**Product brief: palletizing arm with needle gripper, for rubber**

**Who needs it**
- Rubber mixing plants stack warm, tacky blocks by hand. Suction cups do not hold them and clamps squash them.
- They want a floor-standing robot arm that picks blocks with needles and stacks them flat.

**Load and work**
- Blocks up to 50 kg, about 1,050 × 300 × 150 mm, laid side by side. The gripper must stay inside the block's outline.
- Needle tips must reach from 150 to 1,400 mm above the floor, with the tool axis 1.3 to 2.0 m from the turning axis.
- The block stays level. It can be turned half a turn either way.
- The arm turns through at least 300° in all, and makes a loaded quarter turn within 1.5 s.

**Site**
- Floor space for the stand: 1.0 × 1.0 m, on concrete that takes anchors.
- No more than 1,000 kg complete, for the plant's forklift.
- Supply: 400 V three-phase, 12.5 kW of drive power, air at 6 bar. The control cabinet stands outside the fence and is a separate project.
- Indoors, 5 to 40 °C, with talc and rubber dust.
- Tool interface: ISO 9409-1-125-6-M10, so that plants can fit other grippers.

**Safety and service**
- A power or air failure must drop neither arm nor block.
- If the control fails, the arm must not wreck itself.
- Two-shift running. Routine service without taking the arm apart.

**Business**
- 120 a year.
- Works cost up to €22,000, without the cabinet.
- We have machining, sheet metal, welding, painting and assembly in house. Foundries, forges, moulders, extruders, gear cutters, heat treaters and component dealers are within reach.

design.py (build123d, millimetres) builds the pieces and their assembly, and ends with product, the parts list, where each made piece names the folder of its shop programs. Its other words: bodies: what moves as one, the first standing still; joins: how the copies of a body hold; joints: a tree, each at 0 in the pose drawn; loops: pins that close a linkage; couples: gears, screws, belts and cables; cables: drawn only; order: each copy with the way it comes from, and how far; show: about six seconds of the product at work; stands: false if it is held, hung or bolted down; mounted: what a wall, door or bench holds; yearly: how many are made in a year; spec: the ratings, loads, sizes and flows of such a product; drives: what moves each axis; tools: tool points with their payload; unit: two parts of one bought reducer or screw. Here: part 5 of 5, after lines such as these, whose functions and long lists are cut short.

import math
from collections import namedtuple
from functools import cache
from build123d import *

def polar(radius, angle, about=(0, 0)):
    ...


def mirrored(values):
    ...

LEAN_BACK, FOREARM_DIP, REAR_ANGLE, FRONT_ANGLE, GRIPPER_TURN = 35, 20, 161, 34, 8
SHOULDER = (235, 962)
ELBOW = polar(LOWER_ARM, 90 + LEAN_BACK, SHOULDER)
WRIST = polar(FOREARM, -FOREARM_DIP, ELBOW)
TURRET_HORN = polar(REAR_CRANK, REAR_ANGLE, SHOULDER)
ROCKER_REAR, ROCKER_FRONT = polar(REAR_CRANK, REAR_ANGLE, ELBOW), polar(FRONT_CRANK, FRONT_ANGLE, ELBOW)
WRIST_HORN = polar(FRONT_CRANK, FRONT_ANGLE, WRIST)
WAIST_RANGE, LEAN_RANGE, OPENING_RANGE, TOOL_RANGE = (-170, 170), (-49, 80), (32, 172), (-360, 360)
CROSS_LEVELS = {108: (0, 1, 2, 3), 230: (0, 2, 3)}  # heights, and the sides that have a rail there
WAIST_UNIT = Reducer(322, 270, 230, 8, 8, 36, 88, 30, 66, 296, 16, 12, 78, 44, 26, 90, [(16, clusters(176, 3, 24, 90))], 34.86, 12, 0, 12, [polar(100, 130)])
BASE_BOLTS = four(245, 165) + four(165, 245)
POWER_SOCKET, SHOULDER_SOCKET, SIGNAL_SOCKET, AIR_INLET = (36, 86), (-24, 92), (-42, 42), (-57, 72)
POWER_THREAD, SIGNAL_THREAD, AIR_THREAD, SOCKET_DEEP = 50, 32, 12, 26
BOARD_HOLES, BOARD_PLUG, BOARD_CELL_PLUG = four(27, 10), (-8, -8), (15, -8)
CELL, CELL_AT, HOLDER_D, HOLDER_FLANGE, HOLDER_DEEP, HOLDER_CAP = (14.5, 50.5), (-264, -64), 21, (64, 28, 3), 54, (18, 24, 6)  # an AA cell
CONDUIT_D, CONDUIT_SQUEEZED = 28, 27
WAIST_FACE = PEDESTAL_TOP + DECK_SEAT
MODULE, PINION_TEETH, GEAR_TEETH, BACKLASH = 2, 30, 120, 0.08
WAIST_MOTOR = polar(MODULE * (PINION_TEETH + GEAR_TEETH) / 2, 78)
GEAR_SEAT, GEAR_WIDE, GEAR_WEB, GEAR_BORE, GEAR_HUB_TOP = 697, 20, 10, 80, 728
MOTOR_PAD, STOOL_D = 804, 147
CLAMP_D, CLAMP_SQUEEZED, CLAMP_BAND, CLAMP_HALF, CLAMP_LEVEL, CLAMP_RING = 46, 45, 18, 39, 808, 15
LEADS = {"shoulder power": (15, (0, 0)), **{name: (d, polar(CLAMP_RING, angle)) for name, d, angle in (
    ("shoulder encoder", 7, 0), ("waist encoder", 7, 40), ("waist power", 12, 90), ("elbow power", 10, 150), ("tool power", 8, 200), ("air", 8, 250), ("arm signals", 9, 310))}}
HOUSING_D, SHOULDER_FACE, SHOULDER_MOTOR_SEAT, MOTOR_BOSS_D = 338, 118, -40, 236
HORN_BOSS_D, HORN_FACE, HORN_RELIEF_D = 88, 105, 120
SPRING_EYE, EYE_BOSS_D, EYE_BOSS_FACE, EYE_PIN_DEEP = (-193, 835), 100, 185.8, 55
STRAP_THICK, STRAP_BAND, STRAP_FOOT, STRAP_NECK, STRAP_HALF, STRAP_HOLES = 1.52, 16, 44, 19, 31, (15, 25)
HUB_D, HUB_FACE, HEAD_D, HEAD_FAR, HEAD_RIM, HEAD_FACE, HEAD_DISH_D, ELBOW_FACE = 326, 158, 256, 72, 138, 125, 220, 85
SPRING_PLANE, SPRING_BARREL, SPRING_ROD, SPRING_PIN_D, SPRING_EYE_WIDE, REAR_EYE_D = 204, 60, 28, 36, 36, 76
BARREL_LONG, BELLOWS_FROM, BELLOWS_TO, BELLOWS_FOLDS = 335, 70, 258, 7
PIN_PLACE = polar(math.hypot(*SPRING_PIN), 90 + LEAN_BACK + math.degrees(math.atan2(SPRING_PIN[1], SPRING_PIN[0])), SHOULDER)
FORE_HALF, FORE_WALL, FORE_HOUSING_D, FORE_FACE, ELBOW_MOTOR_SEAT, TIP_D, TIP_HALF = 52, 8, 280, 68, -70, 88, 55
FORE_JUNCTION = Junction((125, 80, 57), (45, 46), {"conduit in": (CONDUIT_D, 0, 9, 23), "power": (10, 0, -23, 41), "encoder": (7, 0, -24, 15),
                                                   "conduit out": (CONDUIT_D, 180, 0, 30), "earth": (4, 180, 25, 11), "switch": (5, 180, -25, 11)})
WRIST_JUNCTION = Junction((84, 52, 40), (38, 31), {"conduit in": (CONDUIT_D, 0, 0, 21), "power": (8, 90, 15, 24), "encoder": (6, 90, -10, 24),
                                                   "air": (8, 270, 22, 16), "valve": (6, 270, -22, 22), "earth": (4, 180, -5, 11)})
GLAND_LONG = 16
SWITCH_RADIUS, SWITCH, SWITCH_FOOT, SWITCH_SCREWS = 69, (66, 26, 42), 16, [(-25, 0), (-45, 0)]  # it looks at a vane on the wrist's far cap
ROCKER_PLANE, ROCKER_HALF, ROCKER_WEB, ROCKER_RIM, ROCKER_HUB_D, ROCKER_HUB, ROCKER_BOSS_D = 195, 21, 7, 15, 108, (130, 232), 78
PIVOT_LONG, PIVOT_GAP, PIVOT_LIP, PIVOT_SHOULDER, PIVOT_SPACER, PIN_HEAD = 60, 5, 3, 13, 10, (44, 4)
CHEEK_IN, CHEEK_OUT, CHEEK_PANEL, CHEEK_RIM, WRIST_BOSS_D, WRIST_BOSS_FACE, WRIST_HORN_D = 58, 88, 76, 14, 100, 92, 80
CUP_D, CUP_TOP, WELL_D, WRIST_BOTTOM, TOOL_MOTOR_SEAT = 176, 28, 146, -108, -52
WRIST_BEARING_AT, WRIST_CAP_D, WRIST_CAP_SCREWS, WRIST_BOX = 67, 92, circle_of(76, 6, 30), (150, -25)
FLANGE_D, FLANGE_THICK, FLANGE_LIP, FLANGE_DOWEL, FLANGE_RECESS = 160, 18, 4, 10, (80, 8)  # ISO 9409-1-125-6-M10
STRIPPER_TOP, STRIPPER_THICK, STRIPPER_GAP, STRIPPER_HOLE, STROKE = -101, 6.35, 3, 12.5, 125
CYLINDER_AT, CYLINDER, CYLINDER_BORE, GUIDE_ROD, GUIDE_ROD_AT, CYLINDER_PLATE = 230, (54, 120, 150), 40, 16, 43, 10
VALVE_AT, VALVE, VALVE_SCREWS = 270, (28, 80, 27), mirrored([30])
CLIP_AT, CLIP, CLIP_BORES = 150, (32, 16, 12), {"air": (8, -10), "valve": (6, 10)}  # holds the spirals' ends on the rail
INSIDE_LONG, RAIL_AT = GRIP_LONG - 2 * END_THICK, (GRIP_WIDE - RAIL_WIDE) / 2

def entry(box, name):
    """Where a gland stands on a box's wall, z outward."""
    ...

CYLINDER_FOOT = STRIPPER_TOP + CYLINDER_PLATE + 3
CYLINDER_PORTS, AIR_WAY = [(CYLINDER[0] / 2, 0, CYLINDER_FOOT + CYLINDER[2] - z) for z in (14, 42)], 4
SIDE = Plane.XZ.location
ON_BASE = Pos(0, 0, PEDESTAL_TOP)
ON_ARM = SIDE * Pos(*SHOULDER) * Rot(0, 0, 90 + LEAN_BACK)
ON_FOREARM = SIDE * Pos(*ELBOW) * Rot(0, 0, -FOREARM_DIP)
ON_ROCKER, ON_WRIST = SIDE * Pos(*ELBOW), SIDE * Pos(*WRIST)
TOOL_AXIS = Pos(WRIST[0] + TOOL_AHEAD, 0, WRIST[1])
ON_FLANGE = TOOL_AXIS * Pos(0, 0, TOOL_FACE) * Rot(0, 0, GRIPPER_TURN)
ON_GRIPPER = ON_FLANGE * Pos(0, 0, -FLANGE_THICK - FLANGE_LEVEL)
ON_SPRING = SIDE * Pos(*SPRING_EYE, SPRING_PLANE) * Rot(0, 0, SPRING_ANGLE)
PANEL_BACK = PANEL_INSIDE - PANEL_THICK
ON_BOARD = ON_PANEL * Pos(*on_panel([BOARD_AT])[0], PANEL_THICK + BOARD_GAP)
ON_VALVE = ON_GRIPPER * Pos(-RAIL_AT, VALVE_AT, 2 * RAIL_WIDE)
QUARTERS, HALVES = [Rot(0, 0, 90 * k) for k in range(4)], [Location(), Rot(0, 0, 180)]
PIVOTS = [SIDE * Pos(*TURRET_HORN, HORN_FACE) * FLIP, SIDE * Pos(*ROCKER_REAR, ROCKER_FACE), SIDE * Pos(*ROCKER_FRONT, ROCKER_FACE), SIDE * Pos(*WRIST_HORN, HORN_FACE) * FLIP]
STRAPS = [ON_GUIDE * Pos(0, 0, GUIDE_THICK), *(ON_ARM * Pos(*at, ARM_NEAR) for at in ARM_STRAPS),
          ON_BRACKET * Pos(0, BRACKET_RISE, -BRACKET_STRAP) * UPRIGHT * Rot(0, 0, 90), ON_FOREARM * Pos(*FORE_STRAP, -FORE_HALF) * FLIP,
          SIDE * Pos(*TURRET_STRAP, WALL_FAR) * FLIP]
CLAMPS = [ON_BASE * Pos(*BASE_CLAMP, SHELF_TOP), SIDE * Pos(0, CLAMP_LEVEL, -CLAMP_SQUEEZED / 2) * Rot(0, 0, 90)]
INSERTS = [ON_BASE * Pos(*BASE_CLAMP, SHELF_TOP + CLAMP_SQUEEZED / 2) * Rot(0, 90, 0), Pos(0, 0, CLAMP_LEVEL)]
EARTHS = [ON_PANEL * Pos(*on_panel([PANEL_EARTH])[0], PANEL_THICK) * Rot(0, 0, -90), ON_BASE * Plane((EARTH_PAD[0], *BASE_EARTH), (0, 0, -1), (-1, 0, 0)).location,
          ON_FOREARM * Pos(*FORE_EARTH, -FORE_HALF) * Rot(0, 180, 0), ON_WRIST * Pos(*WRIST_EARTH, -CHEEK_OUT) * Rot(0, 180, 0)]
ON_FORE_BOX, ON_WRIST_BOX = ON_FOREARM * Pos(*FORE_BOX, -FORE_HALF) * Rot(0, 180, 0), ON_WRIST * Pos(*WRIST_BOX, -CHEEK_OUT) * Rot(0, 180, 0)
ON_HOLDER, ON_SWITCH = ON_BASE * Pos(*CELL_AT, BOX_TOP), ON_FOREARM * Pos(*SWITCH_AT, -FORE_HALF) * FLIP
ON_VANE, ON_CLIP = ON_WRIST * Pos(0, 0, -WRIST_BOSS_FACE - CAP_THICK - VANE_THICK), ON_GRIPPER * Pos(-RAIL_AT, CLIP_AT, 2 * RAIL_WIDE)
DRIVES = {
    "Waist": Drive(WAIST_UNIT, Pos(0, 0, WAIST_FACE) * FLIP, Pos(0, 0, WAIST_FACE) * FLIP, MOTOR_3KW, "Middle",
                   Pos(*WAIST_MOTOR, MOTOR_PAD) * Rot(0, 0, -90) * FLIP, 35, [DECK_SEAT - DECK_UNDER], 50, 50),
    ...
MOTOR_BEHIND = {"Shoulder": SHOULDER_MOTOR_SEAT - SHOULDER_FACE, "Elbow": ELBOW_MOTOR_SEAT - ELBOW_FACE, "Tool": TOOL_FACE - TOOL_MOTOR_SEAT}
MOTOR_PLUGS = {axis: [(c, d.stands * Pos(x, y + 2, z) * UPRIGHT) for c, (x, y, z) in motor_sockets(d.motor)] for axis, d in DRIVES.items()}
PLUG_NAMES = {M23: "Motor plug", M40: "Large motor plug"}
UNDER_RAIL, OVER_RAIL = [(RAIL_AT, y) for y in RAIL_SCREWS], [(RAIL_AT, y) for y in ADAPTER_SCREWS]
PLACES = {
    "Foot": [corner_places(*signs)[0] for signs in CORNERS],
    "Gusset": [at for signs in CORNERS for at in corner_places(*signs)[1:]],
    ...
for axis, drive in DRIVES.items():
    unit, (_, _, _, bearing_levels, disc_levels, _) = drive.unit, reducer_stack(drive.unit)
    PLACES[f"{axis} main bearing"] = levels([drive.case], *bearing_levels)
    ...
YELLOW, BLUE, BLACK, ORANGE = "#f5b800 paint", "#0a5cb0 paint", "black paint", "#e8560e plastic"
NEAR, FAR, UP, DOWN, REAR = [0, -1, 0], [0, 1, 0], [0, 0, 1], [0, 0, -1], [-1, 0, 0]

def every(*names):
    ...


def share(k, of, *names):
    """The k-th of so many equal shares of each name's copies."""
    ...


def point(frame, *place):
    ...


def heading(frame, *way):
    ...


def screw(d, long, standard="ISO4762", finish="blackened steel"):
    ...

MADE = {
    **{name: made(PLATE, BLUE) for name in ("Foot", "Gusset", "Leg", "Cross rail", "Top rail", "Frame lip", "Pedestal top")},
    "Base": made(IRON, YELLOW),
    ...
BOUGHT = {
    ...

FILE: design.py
    **{f"{name} screw": screw(d, long) for name, d, long in (
        ("Panel", 5, 14), ("Shelf", 5, 8), ("Earth", 5, 12), ("Spacer", 3, 8), ("Board", 3, 6), ("Holder", 4, 12), ("Clamp", 5, 12), ("Gear", 6, 18), ("Tray", 8, 20), ("Guide", 8, 50), ("Motor", 12, 35),
        ("Tool motor", 5, 16), ("Eye cap", 6, 16), ("Front pin", 10, 100), ("Rod cap", 4, 12), ("Wrist cap", 5, 16), ("Vane", 5, 25), ("Switch", 5, 25), ("Bracket", 6, 12),
        ("Strap", 5, 12), ("Box", 5, 12), ("Flange", 10, 25), ("Rail", 6, 30), ("Adapter", 6, 20), ("Cylinder", 6, 25), ("Valve", 6, 35), ("Clip", 6, 20))},
    "Hub cap screw": screw(8, 25, finish="zinc steel"), "Base bolt": screw(16, 50)}


def motor(axis, *kinds):
    size = DRIVES[axis].size
    return share(int(axis == "Elbow"), 2 if size == "Middle" else 1, *(f"{size} motor {kind}" for kind in kinds))


def motor_fittings(axis):
    """The O-ring, the screws and the plugs of that axis' motor."""
    k = list(DRIVES).index(axis)
    ring, screws = (every("Tool motor ring"), every("Tool motor screw")) if axis == "Tool" else (share(k, 3, "Motor ring"), share(k, 3, "Motor screw"))
    return ring, screws, [f"{PLUG_NAMES[c]}-{PLACES[PLUG_NAMES[c]].index(at) + 1}" for c, at in MOTOR_PLUGS[axis]]

def of(axis, *kinds):
    return every(*(f"{axis} {kind}" for kind in kinds if f"{axis} {kind}" in BOUGHT))


STANDING, CASE, CARRIER = ("frame", "stator", "bearing", "brake", "encoder"), ("reducer case", "main bearing", "reducer seal"), ("carrier", "disc", "crank")


def case_side(axis):
    return [*motor(axis, *STANDING), *sum(motor_fittings(axis), []), *of(axis, *CASE, "case ring", "case screw", "case dowel")]


def output_side(axis):
    return of(axis, *CARRIER, "output screw", "inner screw", "output dowel")


def pivot_housing(k):
    return share(k, 4, "Rod seal", "Rod bearing cup", "Rod shim", "Rod cap", "Rod cap screw")


def pivot_pin(k):
    return share(k, 4, "Rod pin", "Rod bearing cone", "Rod spacer", "Rod washer", "Rod screw")


def strap(k):
    return share(k, len(STRAPS), "Conduit strap", "Strap screw")


def clamp(k):
    return [share(k, len(CLAMPS), name) for name in ("Lead insert", "Lead strap", "Clamp screw")]


*FILLERS, DRAIN_PLUG = every("Grease plug")
PLUGS = {axis: FILLERS[2 * k:2 * k + 2] for k, axis in enumerate(DRIVES)}
EARTH_NUT, *BRACKET_NUTS = every("Lock nut")
BODIES = {
    "base": every("Base"),
    "turret": [*every("Turret", "Tube seal", "Gear bearing outer", "Stop pin", "Tray", "Tray screw", "Guide block", "Guide screw", "Conduit guide",
                      "Rear pin", "Eye cap", "Eye cap screw"), *case_side("Waist"), *case_side("Shoulder"), *pivot_housing(0), *strap(0), *strap(5), *sum(clamp(1), []),
               *PLUGS["Waist"], *PLUGS["Shoulder"]],
    "centre gear": every("Waist input gear", "Centre gear", "Gear screw", "Gear bearing inner"),
    "waist rotor": [*motor("Waist", "rotor"), *every("Pinion", "Pinion washer", "Waist gear screw")],
    **{f"{axis.lower()} rotor": [*motor(axis, "rotor"), *of(axis, "input gear", "gear screw")] for axis in MOTOR_BEHIND},
    "lower arm": [*every("Lower arm", "Buffer", "Buffer pin", "Shoulder buffer", "Shoulder buffer pin", "Buffer screw", "Front pin", "Front pin screw", "Inner eye spacer", "Stub shaft", "Hub bearing cone",
                         "Hub shim", "Hub cap", "Hub cap screw"), *output_side("Shoulder"), *output_side("Elbow"), *strap(1), *strap(2)],
    "forearm": [*every("Forearm", "Wrist shaft", "Shaft screw", "Wrist spacer", "Wrist bearing cone", "Large junction box", "Safety switch", "Switch screw"), *case_side("Elbow"), *strap(4), *share(0, 2, "Box screw"),
                *share(2, 4, "Earth lug", "Earth screw"), *PLUGS["Elbow"]],
    "rocker": [*every("Rocker", "Hub seal", "Hub bearing cup", "Hub cap seal", "Conduit bracket", "Bracket screw"), *pivot_housing(1), *pivot_housing(2), *strap(3), *BRACKET_NUTS],
    "rear rod": ["Rear rod-1", *pivot_pin(0), *pivot_pin(1)],
    "upper rod": ["Upper rod-1", *pivot_pin(2), *pivot_pin(3)],
    "wrist": [*every("Wrist", "Wrist seal", "Wrist bearing cup", "Wrist shim", "Wrist cap", "Wrist cap screw", "Switch vane", "Vane screw", "Junction box"), *case_side("Tool"), *pivot_housing(3), *share(1, 2, "Box screw"),
              *share(3, 4, "Earth lug", "Earth screw"), *PLUGS["Tool"]],
    "gripper": [*output_side("Tool"), *every("Tool flange", "Flange dowel", "Adapter plate", "Flange screw", "Rail", "Slot nut", "Rail screw", "Adapter screw", "Top bar", "Needle bar", "Side wall",
                                             "End wall", "Bulkhead", "Wall screw", "Bulkhead screw", "End screw", "Needle", "Needle nut", "Cylinder body", "Cylinder screw", "Valve body", "Valve coil", "Valve screw",
                                             "Hose clip", "Clip screw")],
    "stripper": every("Cylinder slide", "Stripper plate", "Stripper screw"),
    "balancer rod": every("Balancer rod", "Bellows", "Rear band", "Front band"),
    "balancer barrel": every("Balancer barrel")}

CROSS_RAILS = list(zip(every("Cross rail"), sum(CROSS_LEVELS.values(), ())))
BUFFERS = ("Buffer", "Shoulder buffer")
HOUSINGS = ["Turret-1", "Rocker-1", "Rocker-1", "Wrist-1"]
LINKS = {"Waist": ("Turret", "Base"), "Shoulder": ("Turret", "Lower arm"), "Elbow": ("Forearm", "Lower arm"), "Tool": ("Wrist", "Tool flange")}  # on each reducer's case and output
JOINS = [
    # MIG fillet welds
    *([f"Leg-{k + 1}", other, "weld"] for k in range(4) for other in (f"Foot-{k + 1}", f"Frame lip-{k + 1}", f"Frame lip-{(k + 1) % 4 + 1}", *share(k, 4, "Gusset"))),
    *([gusset, f"Foot-{k + 1}", "weld"] for k in range(4) for gusset in share(k, 4, "Gusset")),
    *([rail, f"Leg-{(side - end) % 4 + 1}", "weld"] for rail, side in CROSS_RAILS for end in (0, 1)),
    *([f"Top rail-{k + 1}", other, "weld"] for k in range(4) for other in (f"Top rail-{(k + 1) % 4 + 1}", f"Frame lip-{k + 1}", "Pedestal top-1")),
    *([f"Frame lip-{k + 1}", f"Frame lip-{(k + 1) % 4 + 1}", "weld"] for k in range(4)),
    *([dowel, "Pedestal top-1", "press"] for dowel in every("Base dowel")),
    *([copy, HOUSINGS[k], "press"] for k in range(4) for copy in share(k, 4, "Rod seal")),
    *([pin, rod, "press"] for pin, rod in zip(every("Rod pin"), ["Rear rod-1"] * 2 + ["Upper rod-1"] * 2)),
    *([copy, "Wrist-1", "press"] for copy in every("Wrist seal")),
    *([copy, "Cable tube-1", "press"] for copy in every("Tube grommet")), *([f"{name}-1", f"{name} pin-1", "press"] for name in BUFFERS),
    *([dowel, f"{link}-1", "press"] for axis, links in LINKS.items() for kind, link in zip(("case", "output"), links) for dowel in of(axis, f"{kind} dowel")),
    ["Cable tube-1", "Base-1", "press"], ["Inner eye spacer-1", "Lower arm-1", "press"], ["Tube seal-1", "Turret-1", "press"], ["Stop pin-1", "Turret-1", "press"], ["Gear bearing inner-1", "Waist input gear-1", "press"],
    ["Rear pin-1", "Turret-1", "press"], ["Stub shaft-1", "Lower arm-1", "press"], ["Hub seal-1", "Rocker-1", "press"],
    ["Hub cap seal-1", "Rocker-1", "press"], ["Flange dowel-1", "Tool flange-1", "press"]]


def hinge(name, on, moves, at, axis=FAR, **more):
    return {"name": name, "type": "hinge", "on": on, "moves": moves, "at": point(SIDE, *at) if isinstance(at, tuple) else at, "axis": axis, **more}


OPENING = 90 - LEAN_BACK - FOREARM_DIP  # between lower arm and forearm as drawn
JOINTS = [
    hinge("waist", "base", "turret", [0, 0, WAIST_FACE], UP, range=list(WAIST_RANGE)),
    hinge("shoulder", "turret", "lower arm", (*SHOULDER, SHOULDER_FACE), range=[v + LEAN_BACK for v in LEAN_RANGE], after={"elbow": 25}),
    hinge("elbow", "lower arm", "forearm", (*ELBOW, ELBOW_FACE), NEAR, range=[v - OPENING for v in OPENING_RANGE], after={"shoulder": 95}),
    hinge("rocker", "lower arm", "rocker", (*ELBOW, ROCKER_PLANE)),
    hinge("rear rod", "turret", "rear rod", (*TURRET_HORN, HORN_FACE - PIVOT_LONG / 2)),
    hinge("upper rod", "rocker", "upper rod", (*ROCKER_FRONT, ROCKER_PLANE)),
    hinge("wrist", "forearm", "wrist", WRIST),
    hinge("tool", "wrist", "gripper", point(ON_FLANGE, 0, 0, 0), UP, range=list(TOOL_RANGE), after={"shoulder": 35, "elbow": 40}),
    {"name": "stripper", "type": "slide", "on": "gripper", "moves": "stripper", "at": point(ON_GRIPPER, 0, CYLINDER_AT, 0), "axis": DOWN, "range": [0, STROKE]},
    hinge("balancer eye", "turret", "balancer rod", (*SPRING_EYE, SPRING_PLANE)),
    {"name": "balancer", "type": "slide", "on": "balancer rod", "moves": "balancer barrel", "at": point(ON_SPRING, BELLOWS_TO, 0, 0), "axis": heading(ON_SPRING, 1, 0, 0)},
    hinge("centre gear", "turret", "centre gear", [0, 0, GEAR_HUB_TOP], UP),
    hinge("waist rotor", "turret", "waist rotor", [*WAIST_MOTOR, MOTOR_PAD], UP),
    hinge("shoulder rotor", "turret", "shoulder rotor", (*SHOULDER, SHOULDER_MOTOR_SEAT)),
    hinge("elbow rotor", "forearm", "elbow rotor", (*ELBOW, ELBOW_MOTOR_SEAT)),
    hinge("tool rotor", "wrist", "tool rotor", point(TOOL_AXIS, 0, 0, TOOL_MOTOR_SEAT), UP)]


def via(body, frame, place, way):
    return [body, point(frame, *place), heading(frame, *way)]


def route(body, *stations):
    return [via(body, FLOOR, place, way) for place, way in stations]


def in_base(*stations):
    return [via("base", ON_BASE, place, way) for place, way in stations]


def cable(d, finish, *through):
    return {"d": d, "finish": finish, "through": list(through)}


def plug_end(body, axis, k):
    """Where a lead enters the power plug (0) or the encoder plug (1) of a motor."""
    c, at = MOTOR_PLUGS[axis][k]
    return via(body, at, (0, 0, c.long), (0, 0, -1))


def under_strap(body, k):
    return via(body, STRAPS[k], (0, 0, CONDUIT_SQUEEZED / 2), (1, 0, 0))


def at_socket(socket, y, z, way=1):
    return via("base", ON_BASE, (PANEL_BACK + SOCKET_DEEP, socket[0] + y, socket[1] + z), (way, 0, 0))


def slack_loop():
    """The bundle's frames on its way from the base's clamp, round the inside of the base and up into the tube."""
    (wide, about), (tight, hook), turn = SLACK_LOOP, SLACK_HOOK, SLACK_TURN
    flat = [*((polar(wide, angle, about), angle - 90, z) for angle, z in zip(range(135, -91, -45), SLACK_LEVELS)),
            *((polar(tight, angle, hook), angle - 90, SLACK_LEVELS[-1]) for angle in (225, 180)), (polar(-TUBE_BEND, turn), turn, SLACK_LEVELS[-1])]
    frames = [Pos(*at, z) * Rot(0, 0, way) * Rot(0, 90, 0) * Rot(0, 0, -turn * k / (len(flat) - 1)) for k, (at, way, z) in enumerate(flat)]
    rise = [Rot(0, 0, turn) * Pos(-TUBE_BEND, 0, SLACK_LEVELS[-1] + TUBE_BEND) * Rot(0, tilt, 0) * Pos(TUBE_BEND, 0) * Rot(0, 0, -turn) for tilt in (45, 0)]
    return [ON_BASE * frame for frame in frames + rise]


def through_waist(name, finish, start, *onward):
    """A lead from its socket through the base's clamp, round the slack loop into the tube, and through the turret's clamp."""
    d, (x, y) = LEADS[name]
    clamped = lambda body, k: [via(body, INSERTS[k], (x, y, way * CLAMP_BAND / 2), UP) for way in (-1, 1)]
    return cable(d, finish, start, *clamped("base", 0), *(via("base", frame, (x, y, 0), UP) for frame in slack_loop()), *clamped("turret", 1), *onward)


def into_conduit(y, z):
    return via("turret", STRAPS[-1], (CONDUIT_TAIL, -z, CONDUIT_SQUEEZED / 2 + y), (-1, 0, 0))


def at_gland(body, name, way=1):
    """Where a lead leaves (1) or enters (-1) the junction box of the forearm or the wrist."""
    frame, box = {"forearm": (ON_FORE_BOX, FORE_JUNCTION), "wrist": (ON_WRIST_BOX, WRIST_JUNCTION)}[body]
    return via(body, frame * entry(box, name), (0, 0, GLAND_LONG), (0, 0, way))


def spiral(name, hand, radius, turns):
    """From its gland under the wrist's box a line turns into an upright coil."""
    d = WRIST_JUNCTION.entries[name][0]
    top, pitch = WRIST_BOX[1] - WRIST_JUNCTION.size[1] / 2 - GLAND_LONG - 3 * d, d + 0.5
    quarters = [(k / 4, 90 + 90 * hand * (k + 1)) for k in range(round(4 * turns) + 1)]
    return [at_gland("wrist", name), *(via("wrist", ON_WRIST, (x, top - pitch * turn, z), (u, -pitch / math.tau / radius, v))
                                       for turn, angle in quarters for (x, z), (u, v) in [(polar(radius, angle, SPIRAL_AT), polar(1, angle + 90 * hand))])]


def in_clip(name):
    return [via("gripper", ON_CLIP, (CLIP_BORES[name][1], way * CLIP[1] / 2, CLIP[2] / 2), (0, 1, 0)) for way in (-1, 1)]


def earth_lug(body, k):
    return via(body, EARTHS[k], (18, 0, 2.6), (-1, 0, 0))


FLOOR, RUBBER, EARTH_LEAD, CONDUIT_TAIL, TUBE_BEND, SPIRAL_AT = Location(), "black rubber", "#9cc21e plastic", 22, 69, (WRIST_BOX[0] + 4, -CHEEK_OUT - 40)
SLACK_LOOP, SLACK_HOOK, SLACK_TURN, SLACK_LEVELS = (135, (0, -27)), (67, (0, -95)), 45, (66, 48, 36, 30, 30, 36)  # radii about their centres, the heading into the tube, heights
PORT_OUT = CYLINDER[0] / 2 + 12
# The cabinet is left out. Its leads end at the connector panel:
#   power socket, 30 A a pole: 400 V from three servo drives (waist and elbow 12 A, 28 A at peak; tool 3 A, 9 A at peak), earth, 24 V 3 A for their spring brakes.
#   shoulder socket, 70 A a pole: 400 V from the fourth drive (21 A, 52 A at peak), earth, 24 V 1 A for its brake.
#   signal socket: 5 V 1 A and serial data for the four absolute encoders, the winding sensors, 24 V 0.2 A for the valve's two coils, two inputs for the
#     reed switches, 24 V and four channels for the safety switch.   air inlet: 6 bar for the stripper.
#   stop circuit, two channels in the cabinet, with the stop button, the fence and the safety switch's speed monitor in series: it takes away the 400 V, the brakes' 24 V and the
#     valve's 24 V. The brakes fall in, and the valve centres, which shuts off the air and vents both ends of the cylinders.
#   battery board: 3.6 V 0.2 mA from the cell to the four encoders while the cabinet is off. The cell is changed from outside; the board bridges 25 minutes.
#   earth: from the power socket to screws of their own in panel and base, and through the junction boxes in forearm and wrist. Each motor lead has an earth core too.
#     The cabinet fuses each supply, and stands outside the fence that the robot works in.
# All leads are robot cable for a torsion of 180 degrees a metre. Between the two clamps they lie free for 1.1 m or more, in a loop round the inside of the base
# and up the cable tube, so the waist's 170 twist them by 155 a metre at most. The same slack lets the panel draw out 200 with its clamp, to be wired or serviced.
# The conduit turns with the turret: it starts on its far side, and its spare length hangs in a loop at the rear, clear of base and stop block
# Power leads and hose pass the junction boxes unbroken; the signal lead branches in them on keyed plugs
# Hose and lead to the valve are spirals of 1.1 m, one inside the other, which draw round the tool's reducer for a turn each way
CABLES = [
    cable(CONDUIT_D, RUBBER, *(via("turret", STRAPS[-1], (x, 0, CONDUIT_SQUEEZED / 2), REAR) for x in (CONDUIT_TAIL, -STRAP_BAND / 2)),
          *route("turret", ((-230, 50, 826), (-0.03, 0.3, -0.95)), ((-238, 79, 683), (-0.32, -0.23, -0.92)), ((-246, -82, 590), (0.16, -0.98, -0.1)),
                 ((-218, -190, 649), (0.31, -0.36, 0.88)), ((-107, -244, 758), (0.97, -0.26, 0))),
          under_strap("turret", 0), *route("turret", ((167, -254, 776), (0.88, -0.42, 0.24))), *route("lower arm", ((266, -372, 899), (0.05, -0.07, 1))),
          under_strap("lower arm", 1), under_strap("lower arm", 2),
          # over the elbow it bows outward: 770 long, where the arm's forward lean asks for 680
          *route("lower arm", ((-81, -295, 1691), (0.93, 0.05, 0.37)), ((-13, -365, 1773), (-0.14, -0.88, 0.45))),
          *route("rocker", ((-74, -426, 1814), (-0.93, -0.17, 0.33)), ((-150, -378, 1893), (-0.03, 0.79, 0.61))),
          *(via("rocker", STRAPS[3], (x, 0, CONDUIT_D / 2), (1, 0, 0)) for x in mirrored([STRAP_FOOT / 2 + 2])),
          *route("rocker", ((-240, 40, 1985), (-0.5, 0.85, -0.2))), *route("forearm", ((-275, 255, 1935), (0.5, 0.6, -0.6))),
          via("forearm", ON_FOREARM, (240, 84, -210), (1, -0.2, 0.55)), under_strap("forearm", 4), at_gland("forearm", "conduit in", -1)),
    cable(CONDUIT_D, RUBBER, at_gland("forearm", "conduit out"), via("forearm", ON_FOREARM, (900, -14, -108), (1, -0.25, -0.25)),
          via("wrist", ON_WRIST, (-20, -32, -128), (1, 0, 0)), at_gland("wrist", "conduit in", -1)),
    through_waist("waist power", RUBBER, at_socket(POWER_SOCKET, 6, -4), via("turret", FLOOR, (-40, 38, 858), (-0.85, 0.4, 0)), via("turret", FLOOR, (-150, 100, 890), (-0.5, 0.5, 0.7)),
                  plug_end("turret", "Waist", 0)),
    through_waist("waist encoder", RUBBER, at_socket(SIGNAL_SOCKET, 8, 5), via("turret", FLOOR, (0, 36, 885), (-0.4, 0.3, 0.8)), via("turret", FLOOR, (-95, 85, 970), (-0.6, 0.7, 0.3)),
                  plug_end("turret", "Waist", 1)),
    through_waist("shoulder power", RUBBER, at_socket(SHOULDER_SOCKET, 0, 0), via("turret", FLOOR, (56, 14, 870), (0.9, 0.4, 0)), via("turret", FLOOR, (160, 90, 815), (0.4, 0.75, -0.55)),
                  via("turret", FLOOR, (215, 235, 745), (0.3, 0.95, 0)), plug_end("turret", "Shoulder", 0)),
    through_waist("shoulder encoder", RUBBER, at_socket(SIGNAL_SOCKET, 1, -3), via("turret", FLOOR, (59, 14, 858), (0.95, 0.31, 0)), via("turret", FLOOR, (138, 47, 840), (0.8, 0.55, -0.23)),
                  via("turret", FLOOR, (183, 197, 824), (0, 1, 0)), via("turret", FLOOR, (202, 315, 817), (0.6, 0.76, 0.24)), plug_end("turret", "Shoulder", 1)),
    through_waist("elbow power", RUBBER, at_socket(POWER_SOCKET, 2, 11), *route("turret", ((-45, 20, 889), (-0.77, 0.21, 0.6))), into_conduit(5, -5)),
    through_waist("tool power", RUBBER, at_socket(POWER_SOCKET, -11, 8), *route("turret", ((-49, 13, 883), (-0.76, 0.22, 0.61))), into_conduit(-6, -5)),
    through_waist("air", RUBBER, at_socket(AIR_INLET, 0, 0), *route("turret", ((-31, 9, 886), (-0.56, 0.4, 0.72))), into_conduit(-5, 6)),
    through_waist("arm signals", RUBBER, at_socket(SIGNAL_SOCKET, -8, 3), *route("turret", ((7, -12, 849), (-0.19, 0.08, 0.98)), ((-31, 16, 903), (-0.77, 0.42, 0.48))), into_conduit(5, 6)),
    cable(4, EARTH_LEAD, at_socket(POWER_SOCKET, -8, -16), *in_base(((PANEL_BACK + 44, 14, 66), (0.3, -1, -0.3)), ((PANEL_BACK + 46, -3, 44), (-0.1, -0.2, -1)), ((PANEL_BACK + 24, -7, 21), (-1, -0.1, 0))),
          earth_lug("base", 0)),
    cable(4, EARTH_LEAD, at_socket(POWER_SOCKET, 14, 0), *in_base(((-200, 68, 78), (1, 0.15, 0)), ((-150, 80, 56), DOWN), ((-200, 80, 34), REAR), ((-272, 62, 66), UP)), earth_lug("base", 1)),
    cable(4, EARTH_LEAD, at_gland("forearm", "earth"), earth_lug("forearm", 2)),
    cable(4, EARTH_LEAD, at_gland("wrist", "earth"), via("wrist", EARTHS[3], (28, 0, 6.8), (-1, 0, -1)), earth_lug("wrist", 3)),
    cable(4, "red plastic", via("base", ON_BOARD, (*BOARD_PLUG, 9), UP), via("base", ON_BASE, (-272, -10, 30), (0, -1, 0)), at_socket(SIGNAL_SOCKET, -2, -9, -1)),
    cable(3, "red plastic", via("base", ON_HOLDER, (0, 0, -HOLDER_DEEP), DOWN), *in_base(((-230, -76, 44), (1, 0, -0.3)), ((-170, -50, 20), (0, 1, 0)), ((-225, 0, 14), (-0.8, 0.6, 0))),
          via("base", ON_BOARD, (*BOARD_CELL_PLUG, 9), DOWN)),
    cable(10, ORANGE, at_gland("forearm", "power"), via("forearm", ON_FOREARM, (330, -36, -116), (-1, -0.1, -0.2)), via("forearm", FLOOR, (-222, 204, 1530), (-0.55, 0.1, -0.8)),
          via("forearm", FLOOR, (-287, 214, 1494), (-1, 0, 0.1)), via("forearm", FLOOR, (-352, 214, 1580), (-0.12, 0, 1)), plug_end("forearm", "Elbow", 0)),
    cable(7, RUBBER, at_gland("forearm", "encoder"), via("forearm", ON_FOREARM, (480, -14, -76), (-1, 0, -0.15)), via("forearm", ON_FOREARM, (200, -50, -200), (-1, -0.4, -0.4)),
          via("forearm", ON_FOREARM, (60, -128, -256), (-1, -0.1, 0)), plug_end("forearm", "Elbow", 1)),
    cable(5, RUBBER, at_gland("forearm", "switch"), via("forearm", ON_SWITCH, (SWITCH[1] / 2 - SWITCH[0], 0, SWITCH_FOOT / 2), (1, 0, 0))),
    cable(8, ORANGE, at_gland("wrist", "power"), via("wrist", ON_WRIST, (181, 44, -109), (0.8, 0.52, 0.29)), plug_end("wrist", "Tool", 0)),
    cable(6, RUBBER, at_gland("wrist", "encoder"), plug_end("wrist", "Tool", 1)),
    cable(8, RUBBER, *spiral("air", 1, 26, 5.75), via("gripper", ON_GRIPPER, (-92, 110, 74), (-1, 0.1, -0.35)), *in_clip("air"),
          via("gripper", ON_VALVE, (CLIP_BORES["air"][1], -VALVE[1] / 2, CLIP[2] / 2), (0, 1, 0))),
    cable(6, RUBBER, *spiral("valve", -1, 18, 9.5), via("gripper", ON_GRIPPER, (-77, 113, 72), (-0.96, 0.03, -0.29)), *in_clip("valve"),
          via("gripper", ON_GRIPPER, (-73, 290, 76), (0.23, 0.97, 0)), via("gripper", ON_VALVE, (12, 74, 20), (-1, 0, 0))),
    *(cable(6, ORANGE, via("gripper", ON_VALVE, (x, -VALVE[1] / 2, 21), (0, -1, 0)), via("gripper", ON_GRIPPER, (x - RAIL_AT, 0, 88), (0, -1, 0)), via("gripper", ON_GRIPPER, (x - 76, -170, z), (0.3, -1, -0.4)),
            via("gripper", ON_GRIPPER, (-PORT_OUT, -CYLINDER_AT, port[2]), (1, 0, 0))) for x, z, port in zip((-4, 4), (80, 66), CYLINDER_PORTS)),
    *(cable(6, ORANGE, via("gripper", ON_VALVE, (14, y, 9), (1, 0, 0)), via("gripper", ON_GRIPPER, (-60, VALVE_AT + y + 30, port[2] + 10), (0.6, 1, -0.2)), via("gripper", ON_GRIPPER, (40, 318, port[2]), (1, -0.3, 0)),
            via("gripper", ON_GRIPPER, (PORT_OUT, CYLINDER_AT, port[2]), (-1, 0, 0))) for y, port in zip((22, 12), CYLINDER_PORTS)),
    *(cable(3, RUBBER, via("gripper", ON_GRIPPER, (-CYLINDER[0] / 2 - 3, CYLINDER_AT, z), (-1, 0, 0)), via("gripper", ON_GRIPPER, (x, CYLINDER_AT + 20, z + 30), UP),
            via("gripper", ON_VALVE, (12, y, 30), (-1, 0, 0))) for x, y, z in ((-48, 54, CYLINDER_FOOT + 17), (-44, 48, CYLINDER_FOOT + CYLINDER[2] - 17)))]


def put(copies, way=None, travel=400, **more):
    return {"put": copies if isinstance(copies, list) else [copies], **({"from": way, "travel": travel} if way else {}), **more}


def group(name, *steps):
    return {"group": name, "steps": list(steps)}


def against(way):
    return [-v for v in way]


def drive_steps(axis, out):
    """The reducer goes into its housing from the output side; the motor, with its gear on its shaft, from the other."""
    ring, screws, plugs = motor_fittings(axis)
    gearing = [put("Waist input gear-1", UP), put("Centre gear-1", UP), put(every("Gear screw"), UP), put(every("Gear bearing outer", "Gear bearing inner"), UP)] if axis == "Waist" else []
    pinion = [put(copy, out) for copy in (every("Pinion", "Pinion washer") if axis == "Waist" else of(axis, "input gear")) + of(axis, "gear screw")]
    return [group(f"{axis} reducer", put(of(axis, *CASE, *CARRIER)), put(of(axis, "case ring"), against(out)), *gearing),
            put(of(axis, "case dowel"), out), put(f"@{axis} reducer", out), put(of(axis, "case screw"), out),
            group(f"{axis} motor", put(motor(axis, *STANDING, "rotor")), put(ring, out), *pinion),
            put(f"@{axis} motor", against(out), 600), put(screws, against(out), 600),
            put(plugs, heading(DRIVES[axis].stands, 0, 1, 0), 40)]


def pivot_steps(k):
    way = heading(PIVOTS[k], 0, 0, 1)
    bearings = [list(pair) for pair in zip(share(k, 4, "Rod bearing cup"), share(k, 4, "Rod bearing cone"))]
    return [put(copies, way, 150) for copies in (bearings[0], share(k, 4, "Rod spacer"), bearings[1], *(share(k, 4, name) for name in ("Rod washer", "Rod screw", "Rod shim", "Rod cap", "Rod cap screw")))]


def strap_steps(k):
    return [put(share(k, len(STRAPS), name), heading(STRAPS[k], 0, 0, 1), 80) for name in ("Conduit strap", "Strap screw")]


def clamp_steps(k):
    return [put(copies, heading(CLAMPS[k], 0, 0, 1), 80) for copies in clamp(k)]


GRIP_X, GRIP_Y = heading(ON_GRIPPER, 1, 0, 0), heading(ON_GRIPPER, 0, 1, 0)
RAIL_NUTS = every("Slot nut")[:len(UNDER_RAIL + OVER_RAIL)], every("Slot nut")[len(UNDER_RAIL + OVER_RAIL):]
ORDER = [
    group("pedestal", put("Pedestal top-1"), *(put(rail, DOWN) for rail in every("Top rail", "Frame lip")), put(every("Leg"), DOWN),
          *(put(rail, heading(QUARTERS[side], 1, 0, 0)) for rail, side in CROSS_RAILS), put(every("Foot"), DOWN), *(put(gusset, heading(at, 1, 0, 0)) for gusset, at in zip(every("Gusset"), PLACES["Gusset"]))),
    put("@pedestal"), put(every("Base dowel"), UP),
    group("base", put("Base-1"), put(of("Waist", "output dowel"), UP), put(DRAIN_PLUG, FAR, 40)),
    group("waist", put("Turret-1"), put("Rod seal-1", FAR), put("Tube seal-1", DOWN), put("Stop pin-1", DOWN), *drive_steps("Waist", DOWN),
          put("@base", DOWN), put(every("Waist output screw"), DOWN), put("Cable tube-1", DOWN, 500), put("Tube grommet-1", path=[[0, 0, 14.5], [0, -300, 0]]), put("Tube grommet-2", DOWN)),
    # The leads are drawn in now, while the base is open below, and their ends are led out through the panel's opening
    put("@waist", UP), *(put([bolt for bolt, (_, y) in zip(every("Base bolt"), BASE_BOLTS) if y * side > 0], path=[[0, 0, 60], [0, 500 * side, 0]]) for side in (-1, 1)),
    group("panel", put("Connector panel-1"), put(every("Power socket", "Shoulder socket", "Signal socket", "Air inlet"), REAR),
          put(every("Power socket nut", "Shoulder socket nut", "Signal socket nut", "Air inlet nut"), against(REAR)),
          put("Earth screw-1", REAR), put("Earth lug-1", against(REAR)), put(EARTH_NUT, against(REAR)),
          put("Clamp bracket-1", against(REAR)), put(every("Shelf screw"), REAR),
          put(every("Board spacer"), against(REAR)), put(every("Spacer screw"), REAR), put("Battery board-1", against(REAR)), put(every("Board screw"), against(REAR)), *clamp_steps(0)),
    put("Earth lug-2", REAR), put("Earth screw-2", REAR), put("Panel gasket-1", REAR), put(every("Gasket sleeve"), REAR), put("@panel", REAR), put(every("Panel screw"), REAR), put(PLUGS["Waist"], UP, 40),
    put("Cell holder-1", UP, 70), put(every("Holder screw"), UP, 40), put("Cell-1", UP, 70), put("Cell cap-1", UP, 30), *clamp_steps(1), *strap_steps(5),
    put("Tray-1", UP), put(every("Tray screw"), UP), put("Guide block-1", UP), put(every("Guide screw"), UP), put("Conduit guide-1", UP), *strap_steps(0),
    *drive_steps("Shoulder", NEAR), put(PLUGS["Shoulder"], FAR, 40),
    group("lower arm", put("Lower arm-1"), put("Stub shaft-1", FAR), *(step for name in BUFFERS for step in (
              group(name, put(f"{name} pin-1"), put(f"{name}-1", NEAR)), put(f"@{name}", FAR))),
          put(every("Buffer screw"), NEAR), put("Inner eye spacer-1", path=[[0, -6, 0], [round(300 * v, 1) for v in heading(ON_ARM, -1, 0, 0)]]),
          put(of("Shoulder", "output dowel") + of("Elbow", "output dowel"), FAR)),
    put("@lower arm", NEAR), put(of("Shoulder", "output screw", "inner screw"), NEAR),
    put("Rear pin-1", NEAR), put(every("Balancer rod", "Balancer barrel", "Bellows", "Rear band", "Front band"), NEAR, turn={"at": point(ON_SPRING, 0, 0, 0), "axis": FAR, "angle": 17}),
    put("Eye cap-1", NEAR), put(every("Eye cap screw"), NEAR),
    put("Front pin-1", NEAR), put("Front pin screw-1", NEAR),
    group("forearm", put("Forearm-1"), *drive_steps("Elbow", NEAR), put(PLUGS["Elbow"], FAR, 40)),
    put("@forearm", FAR), put(of("Elbow", "output screw"), NEAR),
    group("flange", put("Tool flange-1"), put(of("Tool", "output dowel"), UP), put("Flange dowel-1", DOWN)),
    group("wrist", put("Wrist-1"), put("Rod seal-4", FAR), *drive_steps("Tool", DOWN), put("@flange", DOWN), put(of("Tool", "output screw"), DOWN), *(put(plug, way) for plug, way in zip(PLUGS["Tool"], (NEAR, FAR)))),
    put("@wrist", [1, 0, 0]), put("Wrist shaft-1", NEAR), put("Shaft screw-1", heading(ON_FOREARM, 1, 0, 0), 30),
    *(put(share(k, 2, *names), way) for k, way in enumerate((NEAR, FAR)) for names in (
        ["Wrist spacer"], ["Wrist seal"], ["Wrist bearing cup", "Wrist bearing cone"], ["Wrist shim"], ["Wrist cap"])),
    put(every("Wrist cap screw")[:len(WRIST_CAP_SCREWS)], NEAR), put(every("Wrist cap screw")[len(WRIST_CAP_SCREWS):], FAR),
    *(put(every(name), FAR) for name in ("Safety switch", "Switch screw", "Switch vane", "Vane screw")),
    # Both pins are pressed into each rod on the bench. The rods go onto their horns and are swung up; the rocker slides over the stub and their free pins,
    # and takes its seals and bearings from the caps' side. These bearings are packed with grease, and repacked under their caps
    group("rear rod", put("Rear rod-1"), put("Rod pin-1", NEAR), put("Rod pin-2", FAR)), put("@rear rod", NEAR), *pivot_steps(0),
    group("upper rod", put("Upper rod-1"), put("Rod pin-4", NEAR), put("Rod pin-3", FAR)), put("@upper rod", NEAR), *pivot_steps(3),
    group("rocker", put("Rocker-1"), put(share(0, 2, "Hub bearing cup", "Hub bearing cone"), FAR), put("Hub seal-1", FAR)),
    put("@rocker", NEAR), *(put(copies, NEAR) for copies in (share(1, 2, "Hub bearing cup", "Hub bearing cone"), "Hub cap seal-1", "Hub shim-1", "Hub cap-1", every("Hub cap screw"))),
    put(["Rod seal-2", "Rod seal-3"], NEAR, 150), *pivot_steps(1), *pivot_steps(2),
    put("Conduit bracket-1", NEAR), put(every("Bracket screw"), NEAR), *(step for k in range(1, 5) for step in strap_steps(k)), put(BRACKET_NUTS, path=[[0, 0, -9], [0, 120, 0]]),
    put(every("Junction box", "Large junction box"), FAR), put(every("Box screw"), FAR), put(every("Earth lug")[2:], FAR), put(every("Earth screw")[2:], FAR),
    group("gripper", put(every("Bulkhead")), *(step for k, way in enumerate((GRIP_Y, against(GRIP_Y))) for step in (
              put(share(k, 2, "Cylinder body", "Cylinder slide"), way), put(share(k, 2, "Cylinder screw"), against(way), 60))),
          *(step for k, way in enumerate((GRIP_X, against(GRIP_X))) for step in (
              group(f"rail {k + 1}", put(f"Rail-{k + 1}"), put(RAIL_NUTS[k], GRIP_Y, 800), put(f"Top bar-{k + 1}", DOWN), put(share(k, 2, "Rail screw"), DOWN)),
              group(f"needles {k + 1}", put(f"Needle bar-{k + 1}"), put(share(1 - k, 2, "Needle"), DOWN), put(share(1 - k, 2, "Needle nut"), UP)),
              put(f"@rail {k + 1}", way), put(f"@needles {k + 1}", way), put(f"Side wall-{k + 1}", way), put(share(k, 2, "Wall screw", "Bulkhead screw"), way))),
          put("Adapter plate-1", UP), put(every("Adapter screw"), UP), put(every("Valve body", "Valve coil"), UP), put(every("Valve screw"), UP), put("Hose clip-1", UP), put("Clip screw-1", UP),
          *(put(share(k, 2, name), way) for k, way in enumerate((against(GRIP_Y), GRIP_Y)) for name in ("End wall", "End screw"))),
    put("@gripper", DOWN), put(every("Flange screw"), DOWN), put("Stripper plate-1", DOWN), put(every("Stripper screw"), DOWN)]

product = {
    "name": "Four-axis palletizing robot with needle gripper",
    "yearly": 120,
    "pieces": {**{name: {"folder": name.lower().replace(" ", "_"), **entry} for name, entry in MADE.items()}, **BOUGHT},
    "bodies": BODIES,
    "joins": JOINS,
    "joints": JOINTS,
    "loops": [{"between": ["rear rod", "rocker"], "at": point(SIDE, *ROCKER_REAR, ROCKER_PLANE), "axis": FAR},
              {"between": ["upper rod", "wrist"], "at": point(SIDE, *WRIST_HORN, HORN_FACE - PIVOT_LONG / 2), "axis": FAR},
              {"between": ["balancer barrel", "lower arm"], "at": point(SIDE, *PIN_PLACE, SPRING_PLANE), "axis": FAR}],
    "couples": [{"follows": "centre gear", "drive": "waist", "ratio": -WAIST_UNIT.ratio, "between": ["Waist input gear-1", "Waist crank-1"], "unit": True},
                {"follows": "waist rotor", "drive": "centre gear", "ratio": -GEAR_TEETH / PINION_TEETH, "between": ["Pinion-1", "Centre gear-1"]},
                *({"follows": f"{axis.lower()} rotor", "drive": axis.lower(), "ratio": DRIVES[axis].unit.ratio, "between": of(axis, "input gear", "crank")[:2], "unit": True} for axis in MOTOR_BEHIND)],
    "drives": [*({"joint": axis.lower(), "by": motor(axis, "stator", "rotor"), "rated": rated, "peak": peak, "speed": speed, "brake": True} for axis, rated, peak, speed in (
                   ("Waist", 1960, 4900, 120), ("Shoulder", 4500, 11250, 95), ("Elbow", 2000, 5000, 110), ("Tool", 150, 450, 270))),
               {"joint": "stripper", "by": ["Cylinder body-1", "Cylinder slide-1"], "rated": 1250, "peak": 1500, "speed": 300}],  # both cylinders at 5 and 6 bar; one is named
    "tools": [{"on": "Tool flange-1", "at": point(ON_FLANGE, 0, 0, -FLANGE_THICK), "payload_kg": 50}],  # the rubber; the gripper that is drawn comes on top
    "cables": CABLES,
    "order": ORDER,
    "show": [{"move": {"shoulder": 45, "elbow": 30, "tool": -GRIPPER_TURN}, "seconds": 1},  # reach over the rubber
             {"move": {"shoulder": 75, "elbow": 36}, "seconds": 0.7},  # drive the needles in
             {"move": {"shoulder": 35, "elbow": 32}, "seconds": 0.7},  # lift
             {"move": {"waist": -85, "tool": 90, "shoulder": 70, "elbow": 78}, "seconds": 1.2},  # swing to the pallet
             {"move": {"shoulder": 95, "elbow": 80}, "seconds": 0.6},
             {"move": {"stripper": STROKE, "shoulder": 90}, "seconds": 0.6},  # strip the load off
             {"move": {"waist": 0, "shoulder": 0, "elbow": 0, "tool": 0, "stripper": 0}, "seconds": 1.4}],
    "stands": False,
    "mounted": every("Foot"),
    "spec": {"grams": 865000,  # an estimate: 640 kg of robot, 180 of pedestal and 45 of gripper
             "volts": 400, "watts": 12500, "mates": [["Tool flange-1", "PCD 125"]]}}
